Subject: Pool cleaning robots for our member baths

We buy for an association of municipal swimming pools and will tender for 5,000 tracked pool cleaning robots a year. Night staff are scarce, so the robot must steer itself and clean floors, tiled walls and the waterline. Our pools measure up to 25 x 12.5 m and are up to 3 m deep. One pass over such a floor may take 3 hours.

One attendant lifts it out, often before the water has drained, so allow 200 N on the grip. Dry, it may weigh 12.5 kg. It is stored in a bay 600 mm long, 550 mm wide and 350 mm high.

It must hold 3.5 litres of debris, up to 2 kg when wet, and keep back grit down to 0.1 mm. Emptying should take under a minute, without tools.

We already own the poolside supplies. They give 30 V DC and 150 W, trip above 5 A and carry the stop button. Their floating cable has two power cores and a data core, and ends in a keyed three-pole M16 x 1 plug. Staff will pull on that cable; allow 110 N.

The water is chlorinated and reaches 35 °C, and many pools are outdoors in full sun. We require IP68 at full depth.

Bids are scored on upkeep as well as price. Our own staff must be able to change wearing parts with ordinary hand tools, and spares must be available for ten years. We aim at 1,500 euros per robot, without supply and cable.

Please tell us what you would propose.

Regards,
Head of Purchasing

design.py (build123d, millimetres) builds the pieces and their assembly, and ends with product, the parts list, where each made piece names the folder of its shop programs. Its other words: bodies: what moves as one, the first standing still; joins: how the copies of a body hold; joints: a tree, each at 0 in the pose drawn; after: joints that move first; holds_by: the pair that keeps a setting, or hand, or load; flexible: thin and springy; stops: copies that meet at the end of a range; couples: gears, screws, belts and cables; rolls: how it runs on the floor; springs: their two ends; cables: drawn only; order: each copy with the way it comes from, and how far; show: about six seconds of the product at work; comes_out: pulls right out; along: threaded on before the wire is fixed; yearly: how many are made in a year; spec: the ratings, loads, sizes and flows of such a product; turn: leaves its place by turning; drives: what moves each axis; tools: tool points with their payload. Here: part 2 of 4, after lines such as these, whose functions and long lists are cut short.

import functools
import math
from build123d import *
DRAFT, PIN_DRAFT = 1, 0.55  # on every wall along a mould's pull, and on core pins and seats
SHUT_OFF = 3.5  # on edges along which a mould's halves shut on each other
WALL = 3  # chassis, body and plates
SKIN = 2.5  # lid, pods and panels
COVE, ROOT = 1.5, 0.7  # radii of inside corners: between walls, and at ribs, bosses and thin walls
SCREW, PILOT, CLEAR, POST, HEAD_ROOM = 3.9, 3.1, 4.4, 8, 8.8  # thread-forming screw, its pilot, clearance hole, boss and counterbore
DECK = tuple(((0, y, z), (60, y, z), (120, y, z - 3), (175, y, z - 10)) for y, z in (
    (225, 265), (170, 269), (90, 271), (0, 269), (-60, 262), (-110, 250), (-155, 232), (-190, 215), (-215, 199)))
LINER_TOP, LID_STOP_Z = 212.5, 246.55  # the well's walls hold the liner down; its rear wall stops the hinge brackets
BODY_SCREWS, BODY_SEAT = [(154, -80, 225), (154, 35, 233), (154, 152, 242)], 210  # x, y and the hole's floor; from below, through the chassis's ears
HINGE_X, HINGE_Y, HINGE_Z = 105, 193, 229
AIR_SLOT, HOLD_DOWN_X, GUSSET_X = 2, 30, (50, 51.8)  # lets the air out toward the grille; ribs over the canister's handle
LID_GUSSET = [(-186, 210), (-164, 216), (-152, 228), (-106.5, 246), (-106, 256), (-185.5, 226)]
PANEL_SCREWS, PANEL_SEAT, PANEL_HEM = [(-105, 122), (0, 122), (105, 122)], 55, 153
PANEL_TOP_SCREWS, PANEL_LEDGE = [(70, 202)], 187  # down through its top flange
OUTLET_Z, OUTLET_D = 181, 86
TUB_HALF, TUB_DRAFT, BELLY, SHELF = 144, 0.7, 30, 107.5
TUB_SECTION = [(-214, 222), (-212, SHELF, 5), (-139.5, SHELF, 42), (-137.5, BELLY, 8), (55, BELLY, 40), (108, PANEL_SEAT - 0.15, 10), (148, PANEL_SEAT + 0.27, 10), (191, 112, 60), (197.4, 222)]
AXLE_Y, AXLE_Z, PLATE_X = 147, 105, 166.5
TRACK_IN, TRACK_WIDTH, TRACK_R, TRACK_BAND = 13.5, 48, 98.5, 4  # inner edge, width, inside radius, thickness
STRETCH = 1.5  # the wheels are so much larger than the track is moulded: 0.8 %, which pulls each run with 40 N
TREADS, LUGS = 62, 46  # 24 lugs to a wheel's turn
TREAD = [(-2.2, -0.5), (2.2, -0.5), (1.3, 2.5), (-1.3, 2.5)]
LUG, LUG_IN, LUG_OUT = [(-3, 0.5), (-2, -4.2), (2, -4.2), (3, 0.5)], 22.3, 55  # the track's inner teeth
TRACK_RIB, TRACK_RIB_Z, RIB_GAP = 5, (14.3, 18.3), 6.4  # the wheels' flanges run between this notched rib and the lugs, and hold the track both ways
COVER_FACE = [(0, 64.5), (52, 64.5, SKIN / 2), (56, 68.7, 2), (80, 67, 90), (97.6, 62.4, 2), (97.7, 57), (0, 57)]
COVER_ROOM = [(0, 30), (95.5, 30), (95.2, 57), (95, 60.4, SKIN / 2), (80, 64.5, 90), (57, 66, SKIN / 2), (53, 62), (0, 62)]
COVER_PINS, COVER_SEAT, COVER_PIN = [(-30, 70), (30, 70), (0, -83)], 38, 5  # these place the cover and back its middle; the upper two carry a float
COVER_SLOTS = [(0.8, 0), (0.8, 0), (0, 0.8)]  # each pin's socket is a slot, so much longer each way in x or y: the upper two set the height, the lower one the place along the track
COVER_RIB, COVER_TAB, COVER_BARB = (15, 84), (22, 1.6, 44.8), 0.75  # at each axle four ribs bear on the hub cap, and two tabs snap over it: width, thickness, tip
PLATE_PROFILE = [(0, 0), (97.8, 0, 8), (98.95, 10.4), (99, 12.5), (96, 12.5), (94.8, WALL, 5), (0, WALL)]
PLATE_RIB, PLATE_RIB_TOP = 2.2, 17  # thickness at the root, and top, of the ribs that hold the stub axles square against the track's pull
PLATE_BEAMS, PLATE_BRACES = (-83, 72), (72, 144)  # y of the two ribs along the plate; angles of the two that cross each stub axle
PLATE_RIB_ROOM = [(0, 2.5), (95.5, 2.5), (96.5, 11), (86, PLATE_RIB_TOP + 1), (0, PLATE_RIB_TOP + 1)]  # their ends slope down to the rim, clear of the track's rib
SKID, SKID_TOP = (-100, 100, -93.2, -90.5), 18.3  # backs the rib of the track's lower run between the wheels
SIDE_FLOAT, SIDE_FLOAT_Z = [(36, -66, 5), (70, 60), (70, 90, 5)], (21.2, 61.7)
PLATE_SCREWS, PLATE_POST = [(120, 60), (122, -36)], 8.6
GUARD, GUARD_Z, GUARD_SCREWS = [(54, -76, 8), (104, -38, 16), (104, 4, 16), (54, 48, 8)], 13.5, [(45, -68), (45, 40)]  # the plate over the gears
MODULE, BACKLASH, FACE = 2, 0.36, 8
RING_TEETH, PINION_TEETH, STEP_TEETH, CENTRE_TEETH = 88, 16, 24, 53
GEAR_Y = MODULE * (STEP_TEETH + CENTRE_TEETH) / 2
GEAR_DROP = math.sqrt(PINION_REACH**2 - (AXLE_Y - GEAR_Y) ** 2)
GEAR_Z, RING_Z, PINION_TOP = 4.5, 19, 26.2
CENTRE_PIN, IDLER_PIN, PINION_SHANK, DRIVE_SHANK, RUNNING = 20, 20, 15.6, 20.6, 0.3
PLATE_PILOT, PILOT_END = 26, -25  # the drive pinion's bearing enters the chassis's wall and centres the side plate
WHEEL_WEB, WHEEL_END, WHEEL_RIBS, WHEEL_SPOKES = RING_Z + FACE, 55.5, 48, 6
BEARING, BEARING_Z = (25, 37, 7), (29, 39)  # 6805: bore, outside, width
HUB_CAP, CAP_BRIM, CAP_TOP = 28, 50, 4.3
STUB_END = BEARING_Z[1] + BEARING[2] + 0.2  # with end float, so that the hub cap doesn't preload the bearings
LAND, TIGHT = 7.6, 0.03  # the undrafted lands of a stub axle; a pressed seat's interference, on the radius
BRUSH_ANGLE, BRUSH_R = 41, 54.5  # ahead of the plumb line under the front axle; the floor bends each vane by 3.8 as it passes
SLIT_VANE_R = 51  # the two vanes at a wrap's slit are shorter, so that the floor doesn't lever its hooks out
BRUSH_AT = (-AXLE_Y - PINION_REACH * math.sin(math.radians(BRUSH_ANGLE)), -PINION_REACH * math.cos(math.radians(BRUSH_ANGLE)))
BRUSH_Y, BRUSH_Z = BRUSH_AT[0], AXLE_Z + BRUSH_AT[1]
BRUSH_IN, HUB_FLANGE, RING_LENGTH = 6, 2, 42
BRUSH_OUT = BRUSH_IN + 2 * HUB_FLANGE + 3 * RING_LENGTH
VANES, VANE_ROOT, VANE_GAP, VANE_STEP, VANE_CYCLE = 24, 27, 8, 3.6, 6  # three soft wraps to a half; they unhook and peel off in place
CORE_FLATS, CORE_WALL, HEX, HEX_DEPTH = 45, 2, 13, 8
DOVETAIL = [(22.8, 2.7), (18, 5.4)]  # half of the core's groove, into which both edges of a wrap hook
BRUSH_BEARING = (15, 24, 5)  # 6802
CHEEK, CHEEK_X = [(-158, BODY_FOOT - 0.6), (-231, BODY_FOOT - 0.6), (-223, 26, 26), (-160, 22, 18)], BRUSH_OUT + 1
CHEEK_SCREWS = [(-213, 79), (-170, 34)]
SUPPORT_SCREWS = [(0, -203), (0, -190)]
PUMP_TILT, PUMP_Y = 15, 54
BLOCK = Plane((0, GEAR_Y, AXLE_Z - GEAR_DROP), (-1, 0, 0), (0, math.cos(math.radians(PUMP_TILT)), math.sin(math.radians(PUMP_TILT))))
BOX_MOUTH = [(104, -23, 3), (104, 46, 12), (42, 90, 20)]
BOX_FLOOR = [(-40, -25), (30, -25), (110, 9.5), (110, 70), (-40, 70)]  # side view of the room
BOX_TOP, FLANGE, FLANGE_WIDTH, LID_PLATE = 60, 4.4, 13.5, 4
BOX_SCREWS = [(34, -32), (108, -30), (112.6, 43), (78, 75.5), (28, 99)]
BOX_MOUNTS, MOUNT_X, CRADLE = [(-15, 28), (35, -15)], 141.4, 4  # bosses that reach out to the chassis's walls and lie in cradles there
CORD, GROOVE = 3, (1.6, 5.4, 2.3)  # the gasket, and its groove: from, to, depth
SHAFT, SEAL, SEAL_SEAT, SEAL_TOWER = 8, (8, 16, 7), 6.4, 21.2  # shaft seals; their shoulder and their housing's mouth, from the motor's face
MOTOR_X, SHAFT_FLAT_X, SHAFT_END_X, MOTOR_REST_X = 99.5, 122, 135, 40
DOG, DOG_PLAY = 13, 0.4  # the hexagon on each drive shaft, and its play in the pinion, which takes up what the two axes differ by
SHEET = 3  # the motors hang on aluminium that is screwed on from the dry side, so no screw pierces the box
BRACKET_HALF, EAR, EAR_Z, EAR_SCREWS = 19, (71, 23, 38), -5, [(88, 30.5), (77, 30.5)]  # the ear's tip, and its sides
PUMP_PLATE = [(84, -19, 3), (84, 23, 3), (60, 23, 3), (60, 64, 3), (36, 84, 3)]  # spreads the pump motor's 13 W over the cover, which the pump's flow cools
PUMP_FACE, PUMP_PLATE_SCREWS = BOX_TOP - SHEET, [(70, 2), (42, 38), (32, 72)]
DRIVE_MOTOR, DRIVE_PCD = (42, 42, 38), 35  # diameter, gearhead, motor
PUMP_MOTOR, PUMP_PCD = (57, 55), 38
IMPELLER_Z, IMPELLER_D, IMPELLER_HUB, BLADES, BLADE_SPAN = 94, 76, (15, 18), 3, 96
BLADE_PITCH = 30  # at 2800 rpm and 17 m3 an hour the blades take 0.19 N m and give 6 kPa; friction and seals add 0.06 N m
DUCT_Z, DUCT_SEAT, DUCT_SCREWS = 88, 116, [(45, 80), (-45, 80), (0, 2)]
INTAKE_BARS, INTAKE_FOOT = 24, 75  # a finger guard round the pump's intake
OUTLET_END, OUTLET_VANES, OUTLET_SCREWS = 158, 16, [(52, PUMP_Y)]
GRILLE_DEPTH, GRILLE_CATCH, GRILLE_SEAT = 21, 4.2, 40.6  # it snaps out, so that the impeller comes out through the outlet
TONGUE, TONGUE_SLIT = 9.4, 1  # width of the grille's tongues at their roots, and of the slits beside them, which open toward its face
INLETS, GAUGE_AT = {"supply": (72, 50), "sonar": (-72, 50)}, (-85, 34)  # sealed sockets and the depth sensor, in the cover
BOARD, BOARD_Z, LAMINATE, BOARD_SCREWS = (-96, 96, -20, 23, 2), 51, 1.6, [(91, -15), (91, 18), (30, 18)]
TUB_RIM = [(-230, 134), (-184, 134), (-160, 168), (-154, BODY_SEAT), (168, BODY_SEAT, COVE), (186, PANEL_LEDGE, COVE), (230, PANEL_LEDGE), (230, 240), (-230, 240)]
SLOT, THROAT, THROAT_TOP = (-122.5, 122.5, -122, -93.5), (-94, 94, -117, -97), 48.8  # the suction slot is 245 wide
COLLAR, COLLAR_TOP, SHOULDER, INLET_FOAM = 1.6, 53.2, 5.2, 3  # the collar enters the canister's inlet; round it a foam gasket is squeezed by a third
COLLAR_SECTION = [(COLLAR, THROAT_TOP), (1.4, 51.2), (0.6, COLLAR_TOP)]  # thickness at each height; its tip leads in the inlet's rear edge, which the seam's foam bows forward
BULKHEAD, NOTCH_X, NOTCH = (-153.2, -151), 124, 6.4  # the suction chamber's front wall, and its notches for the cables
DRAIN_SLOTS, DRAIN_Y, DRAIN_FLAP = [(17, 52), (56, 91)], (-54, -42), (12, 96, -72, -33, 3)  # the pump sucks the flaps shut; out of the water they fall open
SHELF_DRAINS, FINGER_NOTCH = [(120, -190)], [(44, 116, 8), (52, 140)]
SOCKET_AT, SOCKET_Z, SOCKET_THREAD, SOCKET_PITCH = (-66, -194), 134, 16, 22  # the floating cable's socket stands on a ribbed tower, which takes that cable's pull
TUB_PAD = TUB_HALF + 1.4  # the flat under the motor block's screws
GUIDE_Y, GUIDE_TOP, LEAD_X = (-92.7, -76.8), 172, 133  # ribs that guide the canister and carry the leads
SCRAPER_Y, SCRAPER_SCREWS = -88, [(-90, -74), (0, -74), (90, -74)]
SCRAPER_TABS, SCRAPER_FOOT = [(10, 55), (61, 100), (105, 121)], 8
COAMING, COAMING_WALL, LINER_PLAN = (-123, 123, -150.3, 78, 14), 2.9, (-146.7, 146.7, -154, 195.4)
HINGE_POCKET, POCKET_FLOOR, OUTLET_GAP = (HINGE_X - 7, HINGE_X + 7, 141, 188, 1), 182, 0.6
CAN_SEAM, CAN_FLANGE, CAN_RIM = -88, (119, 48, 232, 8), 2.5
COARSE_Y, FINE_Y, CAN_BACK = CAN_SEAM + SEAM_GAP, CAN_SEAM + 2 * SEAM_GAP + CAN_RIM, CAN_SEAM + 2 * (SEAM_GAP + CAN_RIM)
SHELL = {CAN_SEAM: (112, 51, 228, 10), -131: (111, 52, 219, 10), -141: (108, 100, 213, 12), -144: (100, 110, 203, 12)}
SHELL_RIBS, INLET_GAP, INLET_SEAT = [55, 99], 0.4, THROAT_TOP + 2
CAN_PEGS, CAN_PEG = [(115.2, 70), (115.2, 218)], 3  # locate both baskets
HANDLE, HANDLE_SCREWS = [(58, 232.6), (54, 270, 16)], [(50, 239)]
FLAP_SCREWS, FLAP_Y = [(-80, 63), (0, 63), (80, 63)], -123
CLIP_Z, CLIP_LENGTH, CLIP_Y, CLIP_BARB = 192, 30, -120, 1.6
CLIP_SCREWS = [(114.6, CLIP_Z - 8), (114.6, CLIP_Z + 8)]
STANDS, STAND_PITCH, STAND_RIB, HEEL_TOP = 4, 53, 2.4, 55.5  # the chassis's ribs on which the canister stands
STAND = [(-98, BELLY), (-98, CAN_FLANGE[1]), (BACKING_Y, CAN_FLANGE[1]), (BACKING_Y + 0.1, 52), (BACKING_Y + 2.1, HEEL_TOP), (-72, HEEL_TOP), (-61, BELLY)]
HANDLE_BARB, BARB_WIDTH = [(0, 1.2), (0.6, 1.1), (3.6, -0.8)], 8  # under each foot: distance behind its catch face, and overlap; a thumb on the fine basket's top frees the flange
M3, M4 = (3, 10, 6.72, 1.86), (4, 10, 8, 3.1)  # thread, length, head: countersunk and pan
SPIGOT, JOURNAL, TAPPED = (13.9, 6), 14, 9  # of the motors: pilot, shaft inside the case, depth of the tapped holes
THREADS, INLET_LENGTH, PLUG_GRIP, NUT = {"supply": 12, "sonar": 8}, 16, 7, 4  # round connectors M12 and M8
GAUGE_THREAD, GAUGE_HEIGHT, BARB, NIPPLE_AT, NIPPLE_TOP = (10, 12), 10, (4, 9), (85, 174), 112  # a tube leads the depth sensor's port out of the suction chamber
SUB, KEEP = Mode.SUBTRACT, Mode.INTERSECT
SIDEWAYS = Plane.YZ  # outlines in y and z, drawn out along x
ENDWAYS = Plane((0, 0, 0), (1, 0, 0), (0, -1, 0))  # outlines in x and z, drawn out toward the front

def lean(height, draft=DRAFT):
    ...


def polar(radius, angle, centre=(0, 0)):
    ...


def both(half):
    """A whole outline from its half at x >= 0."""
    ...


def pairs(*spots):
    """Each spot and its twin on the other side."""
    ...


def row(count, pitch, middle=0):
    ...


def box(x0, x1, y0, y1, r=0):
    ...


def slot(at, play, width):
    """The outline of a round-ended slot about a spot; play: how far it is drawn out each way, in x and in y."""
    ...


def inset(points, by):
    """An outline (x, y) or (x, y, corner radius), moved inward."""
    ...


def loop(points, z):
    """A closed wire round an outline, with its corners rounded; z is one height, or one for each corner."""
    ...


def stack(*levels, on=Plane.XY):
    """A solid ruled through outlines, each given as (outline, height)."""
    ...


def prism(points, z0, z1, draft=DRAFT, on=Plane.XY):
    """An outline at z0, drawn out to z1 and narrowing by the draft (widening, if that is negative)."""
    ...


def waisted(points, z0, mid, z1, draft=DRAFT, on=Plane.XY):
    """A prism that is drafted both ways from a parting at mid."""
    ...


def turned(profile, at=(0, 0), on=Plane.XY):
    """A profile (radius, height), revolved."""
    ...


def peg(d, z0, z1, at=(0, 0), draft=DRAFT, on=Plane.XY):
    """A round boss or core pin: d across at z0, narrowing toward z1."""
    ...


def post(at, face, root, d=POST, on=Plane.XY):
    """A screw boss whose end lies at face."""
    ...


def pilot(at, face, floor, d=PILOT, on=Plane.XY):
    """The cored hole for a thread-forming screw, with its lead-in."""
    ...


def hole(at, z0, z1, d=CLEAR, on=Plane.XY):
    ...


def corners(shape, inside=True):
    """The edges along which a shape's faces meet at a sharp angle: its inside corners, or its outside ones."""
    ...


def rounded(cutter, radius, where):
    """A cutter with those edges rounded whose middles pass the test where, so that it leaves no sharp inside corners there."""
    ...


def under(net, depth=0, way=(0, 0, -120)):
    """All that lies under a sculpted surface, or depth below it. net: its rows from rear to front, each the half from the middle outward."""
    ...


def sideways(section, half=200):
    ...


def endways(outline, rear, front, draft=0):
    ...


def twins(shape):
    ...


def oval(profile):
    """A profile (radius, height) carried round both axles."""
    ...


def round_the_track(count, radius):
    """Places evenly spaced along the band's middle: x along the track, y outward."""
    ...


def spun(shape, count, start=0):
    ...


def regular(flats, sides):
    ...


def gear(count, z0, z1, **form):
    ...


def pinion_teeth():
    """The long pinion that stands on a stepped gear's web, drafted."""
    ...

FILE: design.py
@functools.cache
def make_track():
    with BuildPart() as track:
        with BuildSketch(Plane.XY.offset(TRACK_IN)):
            SlotCenterToCenter(2 * AXLE_Y, 2 * (TRACK_R + TRACK_BAND))
            with Locations(*round_the_track(TREADS, TRACK_R + TRACK_BAND)):
                Polygon(*TREAD, align=None)
            SlotCenterToCenter(2 * AXLE_Y, 2 * TRACK_R, mode=SUB)
        extrude(amount=TRACK_WIDTH)
        with BuildSketch(Plane.XY.offset(LUG_IN)):
            with Locations(*round_the_track(LUGS, TRACK_R)):
                Polygon(*LUG, align=None)
        extrude(amount=LUG_OUT - LUG_IN)
        with BuildSketch(Plane.XY.offset(TRACK_RIB_Z[0])):
            SlotCenterToCenter(2 * AXLE_Y, 2 * TRACK_R + 1)
            SlotCenterToCenter(2 * AXLE_Y, 2 * (TRACK_R - TRACK_RIB), mode=SUB)
            with Locations(*round_the_track(LUGS, TRACK_R)):
                Rectangle(RIB_GAP, 3 * TRACK_RIB, mode=SUB)
        extrude(amount=TRACK_RIB_Z[1] - TRACK_RIB_Z[0])
    return track.part


@functools.cache
def side_cover_shell():
    (aside, reach), (width, thick, tip), cap, catch = COVER_RIB, COVER_TAB, STUB_END + CAP_TOP, CAP_BRIM / 2 - COVER_BARB
    rib = stack(*((box(-half, half, aside - side, aside + side), z) for half, side, z in ((CAP_BRIM / 2, 0.7, cap), (reach, 0.82, 60), (reach + 0.1, 0.9, 68))))
    tab = stack(*((box(-width / 2 - grow, width / 2 + grow, catch + back, catch + thick + grow), z) for back, grow, z in ((0.9, -0.03, tip), (0, 0, tip + 1.8), (-0.14, 0.14, 63))))
    sockets, bore = list(zip(COVER_PINS, COVER_SLOTS)), COVER_PIN + RUNNING
    socket = [(bore + 1, COVER_SEAT), (bore, COVER_SEAT + 0.5), (bore - 2 * lean(62 - COVER_SEAT, PIN_DRAFT), 62)]
    with BuildPart() as room:
        add(oval(COVER_ROOM))
        add([shape.translate(at) for shape in spun(rib, 4) + spun(tab, 2) for at in pairs((AXLE_Y, 0))], mode=SUB)
        add([prism(slot(at, play, POST), COVER_SEAT, 68, -DRAFT) for at, play in sockets], mode=SUB)
    with BuildPart() as cover:
        add(oval(COVER_FACE))
        add(oval(box(0, 94, COVER_SEAT, 58)))
        add(room.part, mode=SUB)
        add([stack(*((slot(at, play, d), z) for d, z in socket)) for at, play in sockets], mode=SUB)
    return cover.part


def cover_windows():
    """Those in the upper two tabs, which the hub caps' brims enter."""
    return [endways(box(x - 7, x + 7, STUB_END + 1.6, STUB_END + CAP_TOP + 0.3), CAP_BRIM / 2 + 3, CAP_BRIM / 2 - 1.5) for x in row(2, 2 * AXLE_Y)]


@functools.cache
def make_side_cover():
    with BuildPart() as cover:
        add(side_cover_shell())
        add([core for window in cover_windows() for core in spun(window, 2)], mode=SUB)
    return cover.part


def plate_ribs():
    """Two from rim to rim, and two across each stub axle that end on those or on the rim."""
    reach = AXLE_Y + TRACK_R
    rib, between = prism(box(-reach, reach, -PLATE_RIB / 2, PLATE_RIB / 2), 2, PLATE_RIB_TOP, PIN_DRAFT), prism(box(0, reach, *PLATE_BEAMS), 0, RING_Z, 0)
    with BuildPart() as room:
        add(oval(PLATE_RIB_ROOM))
    with BuildPart() as ribs:
        add([rib.translate((0, y)) for y in PLATE_BEAMS])
        add([brace for angle in PLATE_BRACES for brace in twins(rib.rotate(Axis.Z, angle).translate((AXLE_Y, 0)) & between)])
        add(room.part, mode=KEEP)
    return ribs.part


@functools.cache
def make_left_side_plate():
    r, seat, end = BEARING[0] / 2, BEARING_Z[0], STUB_END
    stub = [(0, 1), (17.5, 1), (r + 1.7, seat), (r - 0.15, seat), (r - 0.35, end - 0.6), (r - 0.9, end), (0, end)]
    core = [(0, -1), (14.6, -1), (r - 1.2, seat - WALL), (r - 2.7, seat - WALL), (r - 3, end - WALL), (4, end - WALL), (3.8, end - 14), (0, end - 14)]
    pilot_boss = [(0, PILOT_END), (PLATE_PILOT / 2 - 0.6, PILOT_END), (PLATE_PILOT / 2, PILOT_END + 0.8), (PLATE_PILOT / 2 + lean(PILOT_END), 1), (0, 1)]
    centre, idler, drive = (0, -GEAR_DROP), (-GEAR_Y, -GEAR_DROP), (GEAR_Y, -GEAR_DROP)
    with BuildPart() as plate:
        add(oval(PLATE_PROFILE))
        add([turned(stub, at) for at in pairs((AXLE_Y, 0))])
        lands = turned([(0, seat), (r, seat), (r, end - 1.2), (r - 0.5, end - 0.4), (0, end - 0.4)]) & prism(box(r - 2, r + 1, -LAND / 2, LAND / 2), seat, end)
        add([land.translate(at) for land in spun(lands, 6) for at in pairs((AXLE_Y, 0))])  # the bearings sit on these
        add([peg(CENTRE_PIN, GEAR_Z - 0.3, GUARD_Z - 0.3, centre, 0.5), peg(IDLER_PIN, GEAR_Z - 0.3, PINION_TOP - 2, idler, 0.5)])
        add([peg(d + 7, 1, GEAR_Z - 0.3, at) for d, at in ((CENTRE_PIN, centre), (IDLER_PIN, idler), (DRIVE_SHANK, drive))])  # thrust lands
        add([turned(pilot_boss, drive), post(BRUSH_AT, RING_Z - 1.2, 1, PINION_SHANK + 6)])  # plain bearings
        add([prism(box(-x - 5, -x + 5, edge - 1, edge + 1), -3, 1, -DRAFT) for x, y in PLATE_SCREWS[:1] for edge in row(2, PLATE_POST + 2.25, y)])  # a fork on a post clocks the plate
        add([post(at, GUARD_Z, 1) for at in pairs(*GUARD_SCREWS)] + [post(at, COVER_SEAT, WALL - 0.5, 10) for at in COVER_PINS])
        add([turned([(0, COVER_SEAT), (COVER_PIN / 2, COVER_SEAT), (COVER_PIN / 2 - 0.1, COVER_SEAT + 5), (1.5, COVER_SEAT + 7), (0, COVER_SEAT + 7)], at) for at in COVER_PINS])
        add([prism(box(-100, 100, 55, 57), 1, 12), prism(box(*SKID), 2, SKID_TOP, PIN_DRAFT)])
        add(plate_ribs())
        add([turned(core, at) for at in pairs((AXLE_Y, 0))], mode=SUB)
        add([peg(CENTRE_PIN - 5, -1, GUARD_Z - 2.8, centre), peg(IDLER_PIN - 5, -1, PINION_TOP - 4.5, idler)], mode=SUB)
        add([peg(DRIVE_SHANK + RUNNING, GEAR_Z, PILOT_END - 1, drive, 0.5), peg(PINION_SHANK + RUNNING, -1, RING_Z, BRUSH_AT, -0.7)], mode=SUB)
        add([pilot(at, end, end - 15) for at in pairs((AXLE_Y, 0))] + [pilot(at, GUARD_Z, 1.5) for at in pairs(*GUARD_SCREWS)], mode=SUB)
        add([peg(5.4, COVER_SEAT - SKIN, -1, at, -PIN_DRAFT) for at in COVER_PINS], mode=SUB)
        add([peg(HEAD_ROOM, -1, WALL + 1, (y, z - AXLE_Z)) for y, z in block_mounts()], mode=SUB)  # the motor block's screws come out through these
        add([hole(at, -1, WALL + 1) for at in pairs(*PLATE_SCREWS) + [(y, z - AXLE_Z) for y, z in CHEEK_SCREWS]], mode=SUB)
    return plate.part


def make_right_side_plate():
    return make_left_side_plate().mirror(Plane.YZ)


def make_side_float():
    with BuildPart() as block:
        add(prism(both(SIDE_FLOAT), *SIDE_FLOAT_Z))
        add([peg(2 * (TRACK_R + 3.5), *SIDE_FLOAT_Z, at, -DRAFT) for at in pairs((AXLE_Y, 0))], mode=SUB)
        add([peg(11.4, *SIDE_FLOAT_Z, at) for at in COVER_PINS[:2]], mode=SUB)
    return block.part


@functools.cache
def make_gear_guard():
    with BuildPart() as guard:
        add(prism(both(GUARD), GUARD_Z, GUARD_Z + SKIN))
        add(prism(box(-36, 36, -52, 24, 10), GUARD_Z + 1, GUARD_Z + SKIN + 5, 30))  # a stiffening boss between the wheels
        add(prism(box(-33, 33, -49, 21, 8), GUARD_Z - 0.1, GUARD_Z + 5, 30) - peg(30, GUARD_Z - 1, GUARD_Z + 6, (0, -GEAR_DROP), -20), mode=SUB)
        add(peg(24, GUARD_Z + SKIN, GUARD_Z + 9, (0, -GEAR_DROP), -20), mode=SUB)
        fillet(corners(guard.part), SKIN / 2)
        add([hole(at, GUARD_Z - 1, GUARD_Z + 4, MODULE * (PINION_TEETH + 2) + 2) for at in pairs((GEAR_Y, -GEAR_DROP))], mode=SUB)
        add([hole(at, GUARD_Z - 1, GUARD_Z + 4) for at in pairs(*GUARD_SCREWS)], mode=SUB)
    return guard.part


@functools.cache
def make_wheel():
    seat, low, high = BEARING[1] / 2 - TIGHT, BEARING_Z[0] + BEARING[2], BEARING_Z[1]
    end, drum, r = high + BEARING[2], TRACK_R - 4.8, TRACK_R + STRETCH
    hub = [(seat + 0.5, WHEEL_WEB), (seat, WHEEL_WEB + 0.8), (seat, low), (seat - 1.5, low), (seat - 1.5, high), (seat, high), (seat, end), (seat + 0.5, end + 0.8), (seat + 2.9, end + 0.8), (seat + 3.2, WHEEL_WEB + WALL, COVE)]
    rim = [(drum - 2.9, WHEEL_WEB + WALL, COVE), (drum - 2.5, WHEEL_END), (drum - 0.3, WHEEL_END), (drum, RING_Z + SKIN), (r, RING_Z + SKIN), (r, RING_Z), (80, RING_Z), (80, WHEEL_WEB)]
    window = [(*polar(30, 12), 3), (*polar(54, 7), 4), (*polar(58, 30), 40), (*polar(54, 53), 4), (*polar(30, 48), 3)]
    with BuildPart() as wheel:
        add(turned(hub + rim))
        add(gear(RING_TEETH, RING_Z - 1, WHEEL_WEB, thin=-BACKLASH / 2, above=1.25, below=0.8), mode=SUB)  # the toothed ring
        add(spun(stack((box(drum - 1, r - 0.03, -1.6, 1.6), RING_Z + 1), (box(drum - 1, r - 0.35, -1.25, 1.25), WHEEL_END - 0.5)), WHEEL_RIBS, 180 / WHEEL_RIBS))
        add(spun(prism(box(seat + 2, drum - 2, -1.1, 1.1), WHEEL_WEB + 1, end - 4), WHEEL_SPOKES))
        add(spun(prism(window, WHEEL_WEB - 1, WHEEL_WEB + 4, -DRAFT), WHEEL_SPOKES), mode=SUB)
    return wheel.part


def make_hub_cap():
    """The side cover's tabs ride over its brim, and pull off over the slope under it."""
    r, brim, bore = HUB_CAP / 2, CAP_BRIM / 2, CLEAR / 2
    with BuildPart() as cap:
        add(turned([(bore, 0), (r, 0), (r + 0.3, 1.4), (brim - 1.2, 1.4), (brim, 2.2), (brim - 1.2, CAP_TOP), (5.2, CAP_TOP), (5, WALL), (bore, WALL)]))
    return cap.part


def stepped_gear():
    rim = MODULE * (STEP_TEETH - 2.5) / 2 - 2.4
    with BuildPart() as blank:
        add(gear(STEP_TEETH, GEAR_Z, GEAR_Z + FACE))
        add(peg(2 * rim, GEAR_Z + WALL, GEAR_Z + FACE + 1, draft=-DRAFT), mode=SUB)
        add(pinion_teeth())
    return blank.part


@functools.cache
def make_idler():
    with BuildPart() as idler:
        add(stepped_gear())
        add(peg(IDLER_PIN + RUNNING, GEAR_Z - 0.1, PINION_TOP + 1, draft=0.5), mode=SUB)
    return idler.part

@functools.cache
def make_drive_pinion():
    end, floor, socket = SHAFT_FLAT_X + 0.5 - PLATE_X, SHAFT_END_X + 0.8 - PLATE_X, DOG + DOG_PLAY
    with BuildPart() as pinion:
        add(stepped_gear())
        add(peg(DRIVE_SHANK, GEAR_Z + 0.1, end, draft=0.5))
        add([peg(19.4, GEAR_Z + WALL, PINION_TOP + 1, draft=-DRAFT), peg(DRIVE_SHANK - 6, floor + SKIN, GEAR_Z + 4, draft=-0.6)], mode=SUB)
        fillet(corners(pinion.part).sort_by(Axis.Z)[0], SKIN / 2)
        add(stack(*(([(*at, ROOT) for at in regular(socket + wider, 6)], z) for wider, z in ((1.4, end), (0.22, end + 1), (0, floor)))), mode=SUB)
    return pinion.part


def dog_bore(z0, z1):
    return hole((0, 0), z0, z1, SHAFT + 0.04) & prism(box(-SHAFT, SHAFT / 2 - 0.98, -SHAFT, SHAFT), z0, z1, 0)


def make_drive_dog():
    with BuildPart() as dog:
        add(prism(regular(DOG, 6), 0, SHAFT_END_X - SHAFT_FLAT_X, 0))
        add(dog_bore(-1, 20), mode=SUB)
    return dog.part


def flatted(z0, z1):
    """The hole for a motor's shaft, with its flat 1 deep toward +x; the shaft goes in at z0."""
    d = SHAFT + 0.04 + 2 * lean(z1 - z0, PIN_DRAFT)
    return peg(d, z0, z1, draft=PIN_DRAFT) & prism(box(-d, d / 2 - 1, -d, d), z0, z1, PIN_DRAFT)


@functools.cache
def make_centre_gear():
    rim, hub = MODULE * (CENTRE_TEETH - 2.5) / 2 - 2.6, CENTRE_PIN / 2 + 3.2
    with BuildPart() as wheel:
        add(gear(CENTRE_TEETH, GEAR_Z, GEAR_Z + FACE))
        for face, way in ((GEAR_Z, 1), (GEAR_Z + FACE, -1)):
            add(turned([(hub, face), (rim, face), (rim - 0.4, face + way * SKIN), (hub + 0.4, face + way * SKIN)]), mode=SUB)
        add(peg(CENTRE_PIN + RUNNING, GEAR_Z - 0.1, GEAR_Z + FACE + 1, draft=0.5), mode=SUB)
    return wheel.part


@functools.cache
def make_brush_pinion():
    shoulder, r = BRUSH_OUT - PLATE_X, BRUSH_BEARING[0] / 2 + TIGHT
    end, low = shoulder - HEX_DEPTH, PINION_TOP - FACE
    with BuildPart() as pinion:
        add(gear(PINION_TEETH, low, PINION_TOP))
        add(turned([(0, shoulder), (r - 0.4, shoulder), (r, shoulder + 3.5), (r, shoulder + 8.5), (r + 0.07, shoulder + 8.5), (PINION_SHANK / 2 + 0.28, low), (0, low)]))
        add(prism(regular(HEX - 0.2, 6), shoulder, end, 0.5))
        add([peg(8.2, end + WALL, PINION_TOP, draft=-0.6), peg(20, low + WALL, PINION_TOP + 1, draft=-DRAFT), hole((0, 0), end - 1, end + 4)], mode=SUB)
    return pinion.part


def core_outline():
    return regular(CORE_FLATS + 0.6, 8) + [(x, -y) for x, y in DOVETAIL] + DOVETAIL[::-1]


@functools.cache
def make_brush_core():
    half, ridge = 1.5 * RING_LENGTH, DOVETAIL[1][0] - CORE_WALL
    bore = regular(CORE_FLATS - 0.6 - 2 * CORE_WALL, 8) + [(ridge, -7.4), (ridge, 7.4)]
    mouth = inset(bore, -0.5)  # leads the hubs' spigots in, and clears their roots
    with BuildPart() as core:
        add(waisted(core_outline(), -half, 0, half, 0.55))
        add(stack((mouth, -half), (bore, ROOT - half), (inset(bore, lean(half, 0.55)), 0), (bore, half - ROOT), (mouth, half)), mode=SUB)
    return core.part


def hub_blank(*bosses):
    """A flange with windows that flood the core, a spigot that is open at the core's groove, and a boss in the middle."""
    flats = CORE_FLATS - 0.8 - 2 * CORE_WALL
    with BuildPart() as hub:
        add(prism(regular(flats, 8), HUB_FLANGE, 14, 0.55))
        add([prism(regular(flats - 4.4, 8), HUB_FLANGE, 15, -DRAFT), prism(box(DOVETAIL[1][0] - 3.5, 30, -20, 20), HUB_FLANGE, 15, -DRAFT)], mode=SUB)
        add([peg(2 * VANE_ROOT + 2, HUB_FLANGE, 0), *bosses])
        fillet(corners(hub.part), ROOT)
        add(spun(prism(box(15, 17.6, -6, 6), 0, HUB_FLANGE + 1, -DRAFT), 4)[1:], mode=SUB)
    return hub.part


@functools.cache
def make_brush_hub():
    with BuildPart() as hub:
        add(hub_blank(peg(HEX + 6.4, 1, HEX_DEPTH + SKIN), peg(POST, HEX_DEPTH, HEX_DEPTH + 12)))
        add([prism(regular(HEX, 6), -0.1, HEX_DEPTH, 0.5), pilot((0, 0), HEX_DEPTH, HEX_DEPTH + 13)], mode=SUB)
    return hub.part


@functools.cache
def make_idle_hub():
    seat, floor = BRUSH_BEARING[1] / 2 - TIGHT, BRUSH_BEARING[2] + 1
    with BuildPart() as hub:
        add(hub_blank(peg(BRUSH_BEARING[1] + 5, 1, floor + 2)))
        add(turned([(0, 0), (seat + 0.6, 0), (seat, 0.8), (seat, floor), (seat - 1.6, floor), (seat - 1.6, floor + 2), (0, floor + 2)]), mode=SUB)
    return hub.part


def vane_ring(staggered_start, tight):
    """A third of a brush half: a slit wrap, tight on the core, with soft vanes whose ends step round in a zigzag."""
    with BuildPart() as ring:
        add(hole((0, 0), 0, RING_LENGTH, 2 * VANE_ROOT))
        vanes = []
        for k in range(VANES):
            shift = (k % VANE_CYCLE - (VANE_CYCLE - 1) / 2) * VANE_STEP
            start, end = (shift + VANE_GAP / 2) * staggered_start, RING_LENGTH + shift - VANE_GAP / 2
            tip = BRUSH_R if 0 < k < VANES - 1 else SLIT_VANE_R
            blade = prism([(VANE_ROOT - 1, -1), (tip, -0.6), (tip, 0.6), (VANE_ROOT - 1, 1)], start, end, 0)
            blade = blade.cut(*(prism(box(0, VANE_ROOT + 0.5, -2, 2), z, z + 20, 0) for z in (-20, RING_LENGTH)))  # clear of the next ring
            vanes.append(blade.rotate(Axis.Z, 360 * (k + 0.5) / VANES))
        add(vanes)
        add([prism(outline, -1, RING_LENGTH + 1, 0) for outline in (inset(core_outline(), tight), box(0, VANE_ROOT + 1, -0.5, 0.5))], mode=SUB)
    return ring.part


@functools.cache
def make_end_vanes():
    return vane_ring(False, 0.6)


@functools.cache
def make_middle_vanes():
    return vane_ring(True, 0.3)


@functools.cache
def make_left_cheek():
    floor, seat = CHEEK_X - PLATE_X, BRUSH_BEARING[1] / 2 - TIGHT
    outline, spots = [(y, z - AXLE_Z, *r) for y, z, *r in CHEEK], [(y, z - AXLE_Z) for y, z in CHEEK_SCREWS]
    rim = [(y + dy, z + dz, *r) for (y, z, *r), (dy, dz) in zip(outline, ((1, 0.4), (-3.5, 0.4), (-1.5, 0), (1, -1)))]
    with BuildPart() as cheek:
        add(stack((inset(outline, 1.5), floor), (outline, floor + 1.5), (rim, 0)))
        add(stack((inset(outline, SKIN), floor + SKIN), (inset(rim, SKIN), 0)), mode=SUB)
        fillet(corners(cheek.part), SKIN / 2)
        add([post(at, 0, floor + 1) for at in spots] + [post(BRUSH_AT, floor + 9, floor + 1, 2 * seat + 6)])
        fillet(corners(cheek.part), ROOT)
        add([pilot(at, 0, floor + SKIN) for at in spots], mode=SUB)
        add(turned([(0, floor - 1), (seat - 1.6, floor - 1), (seat - 1.6, floor + SKIN), (seat, floor + SKIN), (seat, floor + 8.4), (seat + 0.6, floor + 9), (0, floor + 9)], BRUSH_AT), mode=SUB)
    return cheek.part


def make_right_cheek():
    return make_left_cheek().mirror(Plane.YZ)


@functools.cache
def centre_support_shell():
    """Drawn about the brush axis: x to the rear, y up."""
    top, half, r, seat = SHELF - BRUSH_Z, BRUSH_IN - 0.5, BRUSH_BEARING[0] / 2 - 0.02, BRUSH_IN + 0.8
    stub = [(0, half), (r + 1.2, half), (r + 1.15, seat), (r, seat), (r, seat + 5.4), (r - 0.7, seat + 6.4), (0, seat + 6.4)]
    outline = [(-16.5, top), (-36, 14, 40), (-30, -28, 22), (28, -28, 22), (30, 14, 40), (12, top)]
    with BuildPart() as support:
        add(waisted(outline, -half, 0, half))
        for way in (1, -1):
            pocket = prism(inset(outline, SKIN), way * 1.3, way * (half + 1), -DRAFT) - peg(19, 0, way * (half + 2))
            add(pocket.cut(*(prism(box(y - BRUSH_Y - 3.2, y - BRUSH_Y + 3.2, top - 14.6, top + 1, 2), 0, way * (half + 2)) for _, y in SUPPORT_SCREWS)), mode=SUB)
            add(turned([(a, way * b) for a, b in stub]))
        add([peg(10, 0, way * 15, draft=-DRAFT) for way in (1, -1)], mode=SUB)
    return support.part


def support_pilots():
    return [pilot((y - BRUSH_Y, 0), BRUSH_Z - SHELF, BRUSH_Z - SHELF + 13, on=ENDWAYS) for _, y in SUPPORT_SCREWS]


def make_centre_support():
    with BuildPart() as support:
        add(centre_support_shell())
        add(support_pilots(), mode=SUB)
    return support.part


def box_form(depth=0):
    """The motor box's room, or its outside at depth = -WALL."""
    with BuildPart() as form:
        add(prism(inset(both(BOX_MOUTH), depth), BOX_TOP, -40))
        add(sideways(inset(BOX_FLOOR, depth)), mode=KEEP)
    return form.part


def gasket_path(out):
    return inset(both(BOX_MOUTH), -out)


@functools.cache
def motor_box_shell():
    with BuildPart() as room:
        add(box_form())
        fillet([edge for edge in corners(room.part, False) if edge.center().Z < BOX_TOP - 1], COVE)
        add([post(at, EAR_Z, -30) for at in pairs(*EAR_SCREWS)], mode=SUB)
        add(twins(prism(box(MOTOR_REST_X - 1, MOTOR_REST_X + 1, -16, 16), -15, -30, -DRAFT) - hole((0, 0), 0, MOTOR_X, DRIVE_MOTOR[0] + 0.1, SIDEWAYS)), mode=SUB)  # under the motors' tails
    with BuildPart() as case:
        add(box_form(-WALL))
        add(prism(gasket_path(FLANGE_WIDTH), BOX_TOP - FLANGE, BOX_TOP))
        fillet(corners(case.part), COVE)
        add([room.part, *(pilot(at, EAR_Z, BOX_FLOOR[0][1] + 1) for at in pairs(*EAR_SCREWS))], mode=SUB)
        add(prism(gasket_path(GROOVE[1]), BOX_TOP - GROOVE[2], BOX_TOP + 1, 0) - prism(gasket_path(GROOVE[0]), 50, 70, 0), mode=SUB)
        add([peg(CLEAR + 0.1, BOX_TOP, BOX_TOP - FLANGE, at) for at in pairs(*BOX_SCREWS)], mode=SUB)
    return case.part


def drive_screws():
    return [polar(DRIVE_PCD / 2, 45 + 90 * k) for k in range(4)]


def seal_bore(face, at=(0, 0), on=Plane.XY):
    """A straight bore for two seals, with lead-in and shoulder; behind that, the hole that centres the motor's pilot."""
    r, neck, shoulder, mouth = SEAL[1] / 2, SPIGOT[0] / 2 + 0.04, face + SEAL_SEAT, face + SEAL_TOWER
    return turned([(0, face), (neck, face), (neck, shoulder), (r, shoulder), (r, mouth - 0.8), (r + 0.4, mouth), (0, mouth)], at, on)


@functools.cache
def make_motor_box():
    wall = BOX_MOUTH[0][0] + 0.4
    with BuildPart() as end:
        add(peg(SEAL[1] + 6.4, wall, MOTOR_X + SEAL_TOWER, on=SIDEWAYS))
        add([peg(POST - 0.2, MOUNT_X, wall - 0.4, at, -PIN_DRAFT, SIDEWAYS) for at in BOX_MOUNTS])
        add([pilot(at, MOUNT_X, wall + 2.4, on=SIDEWAYS) for at in BOX_MOUNTS], mode=SUB)
    with BuildPart() as case:
        add(motor_box_shell())
        add(twins(end.part))
        add(twins(seal_bore(MOTOR_X, on=SIDEWAYS)), mode=SUB)
    return case.part


def motor_bracket_face(foot):
    """The bracket's outline beside the gearhead, in y and z; the ear's strip runs down to foot."""
    half, (_, near, far), bend = BRACKET_HALF, EAR, EAR_Z + 2 * SHEET
    return [(-half, -half, 4), (half, -half, 4), (half, bend + 4, 1.9), (near, bend + 4, 1.9), (near, foot), (far, foot), (far, half, 8), (-half, half, 4)]


@functools.cache
def make_right_motor_bracket():
    outer, bend = MOTOR_X + SHEET, EAR_Z + 2 * SHEET
    ear = [(EAR[0], EAR_Z), (outer, EAR_Z, 2 * SHEET), (outer, bend), (MOTOR_X, bend), (MOTOR_X, EAR_Z + SHEET, SHEET), (EAR[0], EAR_Z + SHEET)]
    with BuildPart() as bracket:
        add(prism(motor_bracket_face(bend), MOTOR_X, outer, 0, SIDEWAYS))
        with Locations(*(SIDEWAYS.offset(outer) * Location(at) for at in drive_screws())):
            CounterSinkHole(M3[0] / 2 + 0.2, M3[2] / 2, counter_sink_angle=90)
        add(endways(ear, EAR[2], EAR[1]))
        add([hole((0, 0), MOTOR_X - 1, outer + 1, SPIGOT[0] + 0.5, SIDEWAYS), *(hole(at, EAR_Z - 1, EAR_Z + 4) for at in EAR_SCREWS)], mode=SUB)
    return bracket.part


def make_left_motor_bracket():
    return make_right_motor_bracket().mirror(Plane.YZ)


def pump_screws():
    return [polar(PUMP_PCD / 2, 45 + 90 * k, (0, PUMP_Y)) for k in range(4)]


def pump_plate_holes():
    """Each hole's place and size: for the motor's pilot and screws, the plate's own screws, and the board's middle posts."""
    return [((0, PUMP_Y), SPIGOT[0] + 0.5), *((at, CLEAR) for at in pump_screws() + pairs(*PUMP_PLATE_SCREWS)), *(((x, y - 0.5), 7.5) for x, y in pairs(BOARD_SCREWS[2]))]


def make_pump_plate():
    with BuildPart() as plate:
        add(prism(both(PUMP_PLATE), 0, SHEET, 0))
        add([hole(at, 0, SHEET, d) for at, d in pump_plate_holes()], mode=SUB)
    return plate.part


@functools.cache
def make_box_cover():
    top, tower = BOX_TOP + LID_PLATE, PUMP_FACE + SEAL_TOWER
    with BuildPart() as cover:
        add(prism(gasket_path(FLANGE_WIDTH), BOX_TOP, top))
        add(prism(gasket_path(-0.3), BOX_TOP, BOX_TOP - 3, 4) - prism(gasket_path(-2.6), BOX_TOP + 1, BOX_TOP - 4, -2))  # spigot
        add([post(at, top + 7, top - 1) for at in pairs(*BOX_SCREWS)] + [post(at, DUCT_Z, top - 1) for at in DUCT_SCREWS])
        add([post(at, BOARD_Z + LAMINATE, BOX_TOP + 1, 6) for at in pairs(*BOARD_SCREWS)])
        add(post((0, PUMP_Y), tower, top - 1, SEAL[1] + 6))
        add([post(at, top + 10, top - 1) for at in pairs(*PUMP_PLATE_SCREWS)] + [post(at, top + SKIN, top - 1, 14) for at in pump_screws()])
        add([prism(box(-100, 100, y - 1.1, y + 1.1), top - 1, top + 6) for y in (-14, 18)])
        add([pilot(at, BOX_TOP, top + 8) for at in pairs(*BOX_SCREWS)] + [pilot(at, DUCT_Z, top) for at in DUCT_SCREWS], mode=SUB)
        add([pilot(at, BOARD_Z + LAMINATE, top - 1.7, 2.3) for at in pairs(*BOARD_SCREWS)], mode=SUB)
        add([seal_bore(PUMP_FACE, (0, PUMP_Y)), *(pilot(at, BOX_TOP, top + 7.2) for at in pairs(*PUMP_PLATE_SCREWS))], mode=SUB)
        add([peg(HEAD_ROOM, BOX_TOP, BOX_TOP + M4[3] + 0.4, at) for at in pump_screws()], mode=SUB)  # blind pockets for the heads
        add([peg(d + 0.3, BOX_TOP, top, at) for at, d in (*((at, THREADS[name]) for name, at in INLETS.items()), (GAUGE_AT, GAUGE_THREAD[0]))], mode=SUB)
    return cover.part


def blade_sheet(span, r0, r1, drop, depth, draft=0):
    """What lies between a blade's helical face, lowered by drop, and depth below that; its ends and its rim spread downward by the draft."""
    sections, spread = [], lean(depth, draft)
    for angle in row(7, span / 6):
        z, aside = IMPELLER_HUB[1] / 2 - BLADE_PITCH * angle / 360 - drop, polar(spread * angle / (span / 2), angle + 90)
        sections.append(Wire.make_polygon([*((*polar(r, angle), z) for r in (r0, r1)), *((*polar(r, angle, aside), z - depth) for r in (r1 + spread, r0))]))
    return Solid.make_loft(sections)


@functools.cache
def make_impeller():
    d, length = IMPELLER_HUB
    with BuildPart() as impeller:
        add(spun(blade_sheet(BLADE_SPAN, d / 2 - 1, IMPELLER_D / 2, -1.2, 2.4), BLADES))
        add(peg(d, 0, length, draft=0.7))
        add(spun(blade_sheet(BLADE_SPAN, d / 2 - 1, d, 0, 20, SHUT_OFF) & peg(d + 0.1, 0, length, draft=-0.7), BLADES))  # under the blades the hub's draft is the other way
        add(flatted(0, length), mode=SUB)
    return impeller.part


@functools.cache
def make_pump_duct():
    r = IMPELLER_D / 2 + 1
    with BuildPart() as duct:
        add(turned([(r + 6, DUCT_Z), (r + 8.6, DUCT_Z), (r + 8.6, DUCT_Z + 1.8), (r + 3.2, DUCT_Z + 5), (r + 2.6, DUCT_SEAT), (r - 0.3, DUCT_SEAT), (r, DUCT_Z + 3, 4)], (0, PUMP_Y)))
        for x, y in DUCT_SCREWS + pairs(*OUTLET_SCREWS):
            turn = math.degrees(math.atan2(y - PUMP_Y, x))
            add(prism([(r + 7, -8), (58, -5, 4), (58, 5, 4), (r + 7, 8)], DUCT_Z, DUCT_Z + WALL, 0).rotate(Axis.Z, turn).translate((0, PUMP_Y, 0)))
        add([post(at, DUCT_SEAT, DUCT_Z + 1) for at in pairs(*OUTLET_SCREWS)])
        add([bar.translate((0, PUMP_Y, 0)) for bar in spun(prism(box(r + 6.1, r + 8.4, -1.2, 1.2), DUCT_Z + 0.5, INTAKE_FOOT), INTAKE_BARS, 180 / INTAKE_BARS)])
        add([hole(at, DUCT_Z - 1, DUCT_Z + 5) for at in DUCT_SCREWS] + [pilot(at, DUCT_SEAT, DUCT_Z + SKIN) for at in pairs(*OUTLET_SCREWS)], mode=SUB)
    return duct.part


@functools.cache
def outlet_shell():
    r, length = OUTLET_D / 2, OUTLET_END - DUCT_SEAT
    mouth = [(GRILLE_SEAT + 0.83, length), (GRILLE_SEAT + 0.8, length - 1.5), (GRILLE_SEAT + 0.23, length - 2.5)]  # clears the stub of the grille's gate, and leads its barbs in
    bore = [*mouth, (GRILLE_SEAT, length - GRILLE_DEPTH), (GRILLE_SEAT - 1, length - GRILLE_DEPTH)]
    with BuildPart() as outlet:
        add(turned([(r - 2.2, 0), (r + 0.4, 0), (r - 0.1, length - 0.5), (r - 0.6, length), *bore]))
        add(twins(prism([(r - 1, -8), (58, -5, 4), (58, 5, 4), (r - 1, 8)], 0, WALL, 0)))
        add([hole((x, 0), -1, 4) for x, _ in pairs(*OUTLET_SCREWS)], mode=SUB)
    return outlet.part


def outlet_window():
    top = OUTLET_END - DUCT_SEAT - GRILLE_CATCH + 0.2
    return prism(box(-4.3, 4.3, top - 4, top), GRILLE_SEAT - 2, OUTLET_D / 2 + 2, -DRAFT, SIDEWAYS)


def make_outlet():
    with BuildPart() as outlet:
        add(outlet_shell())
        add(twins(outlet_window()), mode=SUB)
    return outlet.part


def grille_cutouts():
    """The slits that free the two tongues, and the notches over their barbs."""
    root, catch = WALL - GRILLE_DEPTH, -GRILLE_CATCH
    side = TONGUE / 2 + TONGUE_SLIT + lean(catch - root, SHUT_OFF)
    slits = [prism(box(37.6, 44, y - TONGUE_SLIT / 2, y + TONGUE_SLIT / 2), root, catch, -SHUT_OFF) for y in row(2, TONGUE + TONGUE_SLIT)]
    return twins(prism(box(37.6, 44, -side, side), catch, 1, -SHUT_OFF).fuse(*slits))


@functools.cache
def make_grille():
    """Its outer face lies at z = 0."""
    r, foot, catch = GRILLE_SEAT - 0.15, -GRILLE_DEPTH, -GRILLE_CATCH
    barb = turned([(r - 0.5, catch - 3.2), (r + 0.1, catch - 3.2), (r + 1.1, catch - 0.6), (r + 1.12, catch), (r - 0.5, catch)]) & prism(box(0, 50, -3.8, 3.8), catch, foot)
    with BuildPart() as grille:
        add(turned([(r - 1.3, foot), (r - 0.4, foot), (r - 0.1, foot + 0.6), (r + 0.22, 0), (r - 1.65, 0)]))
        add(twins(barb))
        add(grille_cutouts(), mode=SUB)
        for k in range(OUTLET_VANES):  # the two before the tongues stop short of them
            add(prism(box(6, r - (0.8 if k % (OUTLET_VANES // 2) else 3.2), -0.8, 0.8), 0, foot, 0.6).rotate(Axis.Z, 360 * k / OUTLET_VANES))
        add(turned([(32.2, 0), (32.4, foot + 3), (33.6, foot + 3), (33.8, 0)]))
        add(turned([(5.3, foot), (7, foot), (7.3, 0), (4.5, 2.6, 7), (0, 2.6), (0, 0.4), (5, 0, 1.5)]))  # the domed hub
        roots = [edge for edge in corners(grille.part) if edge.length > GRILLE_DEPTH - 4]
        fillet(roots, ROOT)
    return grille.part


def make_main_board():
    with BuildPart() as board:
        with BuildSketch():
            add(Face(loop(box(*BOARD), 0)))
        extrude(amount=LAMINATE)
        with Locations(*pairs(*BOARD_SCREWS)):
            Hole(1.6)
    return board.part


def tub_form(depth=0):
    with BuildPart() as form:
        add(sideways(inset(TUB_SECTION, depth)))
        add(endways(both([(TUB_HALF - depth - lean(10, TUB_DRAFT), BELLY - 10), (TUB_HALF - depth + lean(225 - BELLY, TUB_DRAFT), 225)]), 230, -230), mode=KEEP)
    return form.part


def block_mounts():
    """y and z of the screws that hold the motor block."""
    return [tuple(BLOCK.from_local_coords((0, *at)))[1:] for at in BOX_MOUNTS]


def throat(grow=0):
    """The passage from the slot to the shoulder's underside; grown, its outside."""
    top = inset(box(*THROAT), SKIN - SHOULDER - grow)
    return stack((box(SLOT[0] - 1.7 * grow, SLOT[1] + 1.7 * grow, SLOT[2] - grow, SLOT[3] + grow), BELLY), (top, THROAT_TOP - SKIN + grow))


def cradle(y, z, forked):
    """What a boss of the motor block drops onto: a pad with a ramp and a ledge; forked, also two ribs with lead-ins."""
    r, inner = POST / 2, MOUNT_X - CRADLE
    pad = stack(*((box(x, 150, y - half, y + half), level) for x, half, level in (
        (MOUNT_X - lean(z - BELLY, 0.6), 6, BELLY), (MOUNT_X + 0.05, 5.1, z - r), (MOUNT_X + 0.05, 5, z + r), (MOUNT_X + 2, 4.8, z + 18))))
    ledge = prism(box(inner, 150, y - 0.8, y + 0.8), z - r + 0.07, BELLY, -0.5)
    ribs = [stack(*((box(inner - grow, 150, *sorted((y + way * (r + gap - grow), y + way * (r + 2.4 + grow)))), level) for gap, grow, level in ((0, 0.5, BELLY), (0, 0, z + 2), (1.7, -0.1, z + 8))))
            for way in (1, -1) if forked]
    return [pad, ledge, *ribs]


@functools.cache
def chassis_shell():
    with BuildPart() as room:
        add(tub_form(WALL))
        add(prism(inset(box(-150, 150, *BULKHEAD), lean(230 - BODY_SEAT, PIN_DRAFT)), 230, 60, -PIN_DRAFT), mode=SUB)
        fillet(corners(room.part, False).filter_by(lambda edge: edge.center().Z < BODY_SEAT), COVE)
        add([rib for y in GUIDE_Y for rib in twins(prism(box(113, 150, y - 2.1, y + 2.1), BELLY + 1, GUIDE_TOP, 0.5))], mode=SUB)
        add(twins(prism(box(CAN_FLANGE[0] + 0.1, CAN_FLANGE[0] + 3.5, *GUIDE_Y), BELLY + 1, 150, 0.5)), mode=SUB)
        edges = corners(room.part, False).filter_by(lambda edge: edge.center().Z < BODY_SEAT)
        channels = edges.filter_by(lambda edge: abs(edge.center().X) < CAN_FLANGE[0] + 2 and GUIDE_Y[0] < edge.center().Y < GUIDE_Y[1])  # the canister's flanges slide in these
        fillet(edges - channels, ROOT)
        add([throat(SKIN), stack(*((inset(box(*THROAT), -wall), z) for wall, z in COLLAR_SECTION))], mode=SUB)
        add([post(at, BELLY + 14, BELLY + 1) for at in SCRAPER_SCREWS] + [post(at, PANEL_SEAT + 13, PANEL_SEAT + 1) for at in PANEL_SCREWS], mode=SUB)
        add([prism(box(x - STAND_RIB / 2, x + STAND_RIB / 2, -97, -60), BELLY + 1, HEEL_TOP + 1) & sideways(STAND) for x in row(STANDS, STAND_PITCH)], mode=SUB)
        for at, forked in zip(block_mounts(), (True, False)):
            for part in cradle(*at, forked):
                add(twins(part), mode=SUB)
        add([post(at, SOCKET_Z, BELLY) for at in socket_screws()], mode=SUB)
        add([prism(box(x - 0.8, x + 0.8, -215, BULKHEAD[1] - 1), SOCKET_Z - 4, 80, -DRAFT) for x in row(2, SOCKET_PITCH, SOCKET_AT[0])], mode=SUB)
        add([barb(NIPPLE_TOP, NIPPLE_AT), post(NIPPLE_AT, NIPPLE_TOP - BARB[1], BELLY, 7)], mode=SUB)
    with BuildPart() as tub:
        add(tub_form())
        add(room.part, mode=SUB)
        add([sideways(TUB_RIM), throat(), prism(box(*THROAT), THROAT_TOP - WALL, COLLAR_TOP + 1), endways(both(FINGER_NOTCH), -205, -220)], mode=SUB)
        add([core for at in socket_screws() for core in (pilot(at, SOCKET_Z, SOCKET_Z - 12), peg(4.4, SOCKET_Z - 14, SHELF - 3, at, -DRAFT))], mode=SUB)
        add([peg(1.6, NIPPLE_TOP, NIPPLE_TOP - 12, NIPPLE_AT, -DRAFT), peg(3.4, NIPPLE_TOP - 11, BELLY, NIPPLE_AT, -DRAFT)], mode=SUB)
        r = OUTLET_D / 2 + 0.4 + OUTLET_GAP
        add(prism(both([(r - lean(r, SHUT_OFF), PUMP_Y - r, r - 0.4), (r + lean(r, SHUT_OFF), PUMP_Y + r)]), 108, 150, 0, BLOCK), mode=SUB)  # notch for the outlet
        half, floor = NOTCH / 2, BODY_SEAT - NOTCH
        add(twins(endways([(NOTCH_X - half, floor, 3), (NOTCH_X + half, floor, 3), (NOTCH_X + half + 0.2, 212), (NOTCH_X - half - 0.2, 212)], -145, -160)), mode=SUB)
        add([slot for x0, x1 in DRAIN_SLOTS for y in DRAIN_Y for slot in twins(prism(box(x0, x1, y - 4, y + 4, 3), BELLY - 1, BELLY + 4))], mode=SUB)
        add([peg(8, SHELF - 3, SHELF + 4, at) for at in pairs(*SHELF_DRAINS)], mode=SUB)
        add(twins(endways([(LEAD_X - 3.2, 160, 3), (LEAD_X + 3.2, 160, 3), (LEAD_X + 3.6, 180), (LEAD_X - 3.6, 180)], -66, -104)), mode=SUB)
        add([pilot(at, BELLY, BELLY + 15) for at in SCRAPER_SCREWS] + [pilot(at, PANEL_SEAT - 0.1, PANEL_SEAT + 14) for at in PANEL_SCREWS], mode=SUB)
        add([hole(at, SHELF - 1, SHELF + 4) for at in SUPPORT_SCREWS], mode=SUB)
        add([ear for x, y, _ in BODY_SCREWS for ear in twins(prism([(145, y - 12), (x + 6, y - 6, 4), (x + 6, y + 6, 4), (145, y + 12)], BODY_SEAT, BODY_SEAT - WALL))])
        add([hole(at, BODY_SEAT - 4, BODY_SEAT + 1) for at in pairs(*BODY_SCREWS)], mode=SUB)
        for x, y in pairs(*PANEL_TOP_SCREWS):  # ears for the rear panel
            add([prism([(x - 11, y - 8), (x + 11, y - 8), (x + 6, y + 6, 4), (x - 6, y + 6, 4)], PANEL_LEDGE, PANEL_LEDGE - WALL), post((x, y), PANEL_LEDGE - 12, PANEL_LEDGE - 1)])
            add(pilot((x, y), PANEL_LEDGE, PANEL_LEDGE - 13), mode=SUB)
    return tub.part


def chassis_side_cores():
    """The holes through one side wall: for the side plate's pilot, and for the motor block's screws."""
    spots = [((GEAR_Y, AXLE_Z - GEAR_DROP), PLATE_PILOT + 0.1), *((at, CLEAR) for at in block_mounts())]
    return [peg(d, TUB_HALF - 4, TUB_HALF + 3, at, -DRAFT, SIDEWAYS) for at, d in spots]


@functools.cache
def make_chassis():
    spots = [(y, AXLE_Z + z) for y, z in pairs(*PLATE_SCREWS)]
    with BuildPart() as side:
        add([post(at, PLATE_X, TUB_HALF, PLATE_POST, SIDEWAYS) for at in spots] + [peg(10, TUB_HALF - 0.5, TUB_PAD, at, on=SIDEWAYS) for at in block_mounts()])
        add([pilot(at, PLATE_X, TUB_HALF + 2, on=SIDEWAYS) for at in spots], mode=SUB)
    with BuildPart() as tub:
        add(chassis_shell())
        add(twins(side.part))
        on_walls = corners(tub.part).filter_by(lambda edge: TUB_HALF < abs(edge.center().X) < TUB_HALF + WALL)
        fillet([edge for edge in on_walls if any(math.dist(tuple(edge.center())[1:], at) < PLATE_POST for at in spots)], ROOT)  # the posts' roots
        add([core for bore in chassis_side_cores() for core in twins(bore)], mode=SUB)
    return tub.part


def under_rim(lift=0):
    """All that lies below the chassis's rim."""
    rim = [(y + lift * (0 < y < 200) / 2, z + lift, *r) for y, z, *r in TUB_RIM[4:7]]
    return sideways([(-170, 150), (-170, BODY_SEAT + lift), *rim, (230, 150)])

@functools.cache
def make_well_liner():
    r, plan = OUTLET_D / 2 + 0.4 + OUTLET_GAP, prism(box(*LINER_PLAN), 180, 230)
    with BuildPart() as liner:
        add([under_rim(SKIN), hole((0, PUMP_Y), 100, 150, 2 * (r + SKIN), BLOCK)])
        add(plan, mode=KEEP)
        add([under_rim(), hole((0, PUMP_Y), 90, 160, 2 * r, BLOCK)], mode=SUB)
        add(prism(inset(box(*COAMING), -COAMING_WALL), BODY_SEAT + 1, 280, PIN_DRAFT) & under(DECK, SKIN + 0.3))
        fillet([edge for edge in corners(liner.part) if edge.center().Y < COAMING[3] + WALL + 1], ROOT)
        add(twins(prism(inset(box(*HINGE_POCKET), -SKIN), POCKET_FLOOR - SKIN, LINER_TOP, -DRAFT) & under_rim(1)))
        fillet([edge for edge in corners(liner.part) if abs(abs(edge.center().X) - HINGE_X) < HINGE_POCKET[1] - HINGE_POCKET[0]], ROOT)
        add(twins(prism(box(141, 143, -146, 136), BODY_SEAT + 1, BODY_SEAT - 4, 3)))  # these hold the side walls apart
        add([prism(box(*COAMING), BODY_SEAT - 1, 280, -PIN_DRAFT), *twins(rounded(prism(box(*HINGE_POCKET), POCKET_FLOOR, 215, -DRAFT), ROOT, lambda at: at.Z < POCKET_FLOOR + 1))], mode=SUB)
        add(twins(prism(box(GUSSET_X[0] - 0.7, GUSSET_X[1] + 0.7, -160, -145), LID_GUSSET[2][1] - 2.4, 240, -DRAFT)), mode=SUB)
    return liner.part


def inlet_gasket_outlines():
    return [inset(box(*THROAT, 0.5), -SHOULDER), inset(box(*THROAT), -COLLAR - 0.2)]


def gasket(outlines, thickness):
    with BuildPart() as frame:
        add(prism(outlines[0], 0, thickness, 0))
        add(prism(outlines[1], 0, thickness, 0), mode=SUB)
    return frame.part


def make_inlet_gasket():
    return gasket(inlet_gasket_outlines(), INLET_FOAM)


@functools.cache
def make_scraper():
    half = SCRAPER_TABS[-1][1]
    with BuildPart() as scraper:
        add(prism(box(-half - 1, half + 1, SCRAPER_Y - 2, SCRAPER_Y + 20, 2), BELLY, BELLY - WALL))
        add([tab for x0, x1 in SCRAPER_TABS for tab in twins(prism(box(x0, x1, SCRAPER_Y - 1.2, SCRAPER_Y + 1.2), BELLY - 1, SCRAPER_FOOT))])
        add([rib for x0, x1 in SCRAPER_TABS for x in (x0 + 3, x1 - 3) for rib in twins(stack((box(x - 1.2, x + 1.2, SCRAPER_Y, SCRAPER_Y + 8), BELLY - 1), (box(x - 0.8, x + 0.8, SCRAPER_Y, SCRAPER_Y + 2), SCRAPER_FOOT + 1)))])
        add(twins(prism(box(*DRAIN_FLAP), BELLY, BELLY - 1.2)))
        add([hole(at, BELLY - 4, BELLY + 1) for at in SCRAPER_SCREWS], mode=SUB)
    return scraper.part


def can_outline(half, bottom, top, r=0):
    return box(-half, half, bottom, top, r)


def can_flange(y):
    """The clips hook behind the last flange, and pass notches in the other two."""
    gap = box(CAN_FLANGE[0] - (CLIP_BARB + 0.3 if y == COARSE_Y else 0.95), 130, *row(2, CLIP_LENGTH + 2, CLIP_Z))
    flange = endways(can_outline(*CAN_FLANGE), y + CAN_RIM, y)
    if y < FINE_Y:
        return flange.cut(*twins(endways(gap, y + 4, y - 1)))
    guards = [box(CAN_FLANGE[0] - 6, CAN_FLANGE[0] - 0.1, z - 1, z + 1) for z in row(2, CLIP_LENGTH + 2.4, CLIP_Z)]  # on either side of a hook
    return flange.fuse(*(rib for guard in guards for rib in twins(endways(guard, y + 1, y + CAN_RIM + 3, DRAFT))))


def barb_outline(x, overlap):
    """A barb under the handle's foot, where it reaches so far below the top of the flanges."""
    return box(x - BARB_WIDTH / 2, x + BARB_WIDTH / 2, CAN_FLANGE[2] - overlap, HANDLE[0][1] + 1.5)


def shell_form(depth=0):
    levels = [(inset(can_outline(*size), depth), -y - depth * k / (len(SHELL) - 1)) for k, (y, size) in enumerate(SHELL.items())]
    return stack(*levels, on=ENDWAYS)


@functools.cache
def canister_shell():
    front = min(SHELL)
    with BuildPart() as room:
        add(shell_form(SKIN))
        add([post(at, -FLAP_Y, 140, 6.4, ENDWAYS) for at in FLAP_SCREWS], mode=SUB)
    with BuildPart() as shell:
        add(shell_form())
        add([can_flange(CAN_SEAM - CAN_RIM), *(peg(CAN_PEG, -CAN_SEAM, 0.4 - CAN_BACK, at, 1, ENDWAYS) for at in pairs(*CAN_PEGS))])
        add([boss for x, z in CLIP_SCREWS for boss in twins(endways(box(x - 5.8, x + 3, z - 3, z + 3, 2.5), CLIP_Y, CAN_SEAM - 1, -0.7))])
        add([rib for x in SHELL_RIBS for rib in twins(endways(box(x - 1.3, x + 1.3, 106, 212), -136, front - 4.5, 3))])
        add(stack((box(-104, 104, 211, 215), 135), (box(-100, 100, 211.4, 213.6), 5 - front), on=ENDWAYS))  # visor
        for x, z in pairs(*HANDLE_SCREWS):
            add([endways(box(x - 7, x + 7, z - 9, z + 5.5, 3), CAN_SEAM, CAN_SEAM - CAN_RIM), peg(POST, -CAN_SEAM + 1, -CAN_SEAM + 12, (x, z), on=ENDWAYS)])
            add(endways(box(x - 1.5, x + 1.5, z - 16, z), CAN_SEAM - 1, CAN_SEAM - 11.5, DRAFT))  # gusset
        add(room.part, mode=SUB)
        add([core for at in pairs(*CLIP_SCREWS) for core in (pilot(at, -CLIP_Y, -CLIP_Y - 8.4, 2.3, ENDWAYS), peg(3.8, -CAN_SEAM, -CLIP_Y - 11, at, on=ENDWAYS))], mode=SUB)
        add([pilot(at, -CAN_SEAM, -CAN_SEAM + 13, on=ENDWAYS) for at in pairs(*HANDLE_SCREWS)] + [pilot(at, -FLAP_Y, 8.4 - FLAP_Y, 2.3, ENDWAYS) for at in FLAP_SCREWS], mode=SUB)
    return shell.part
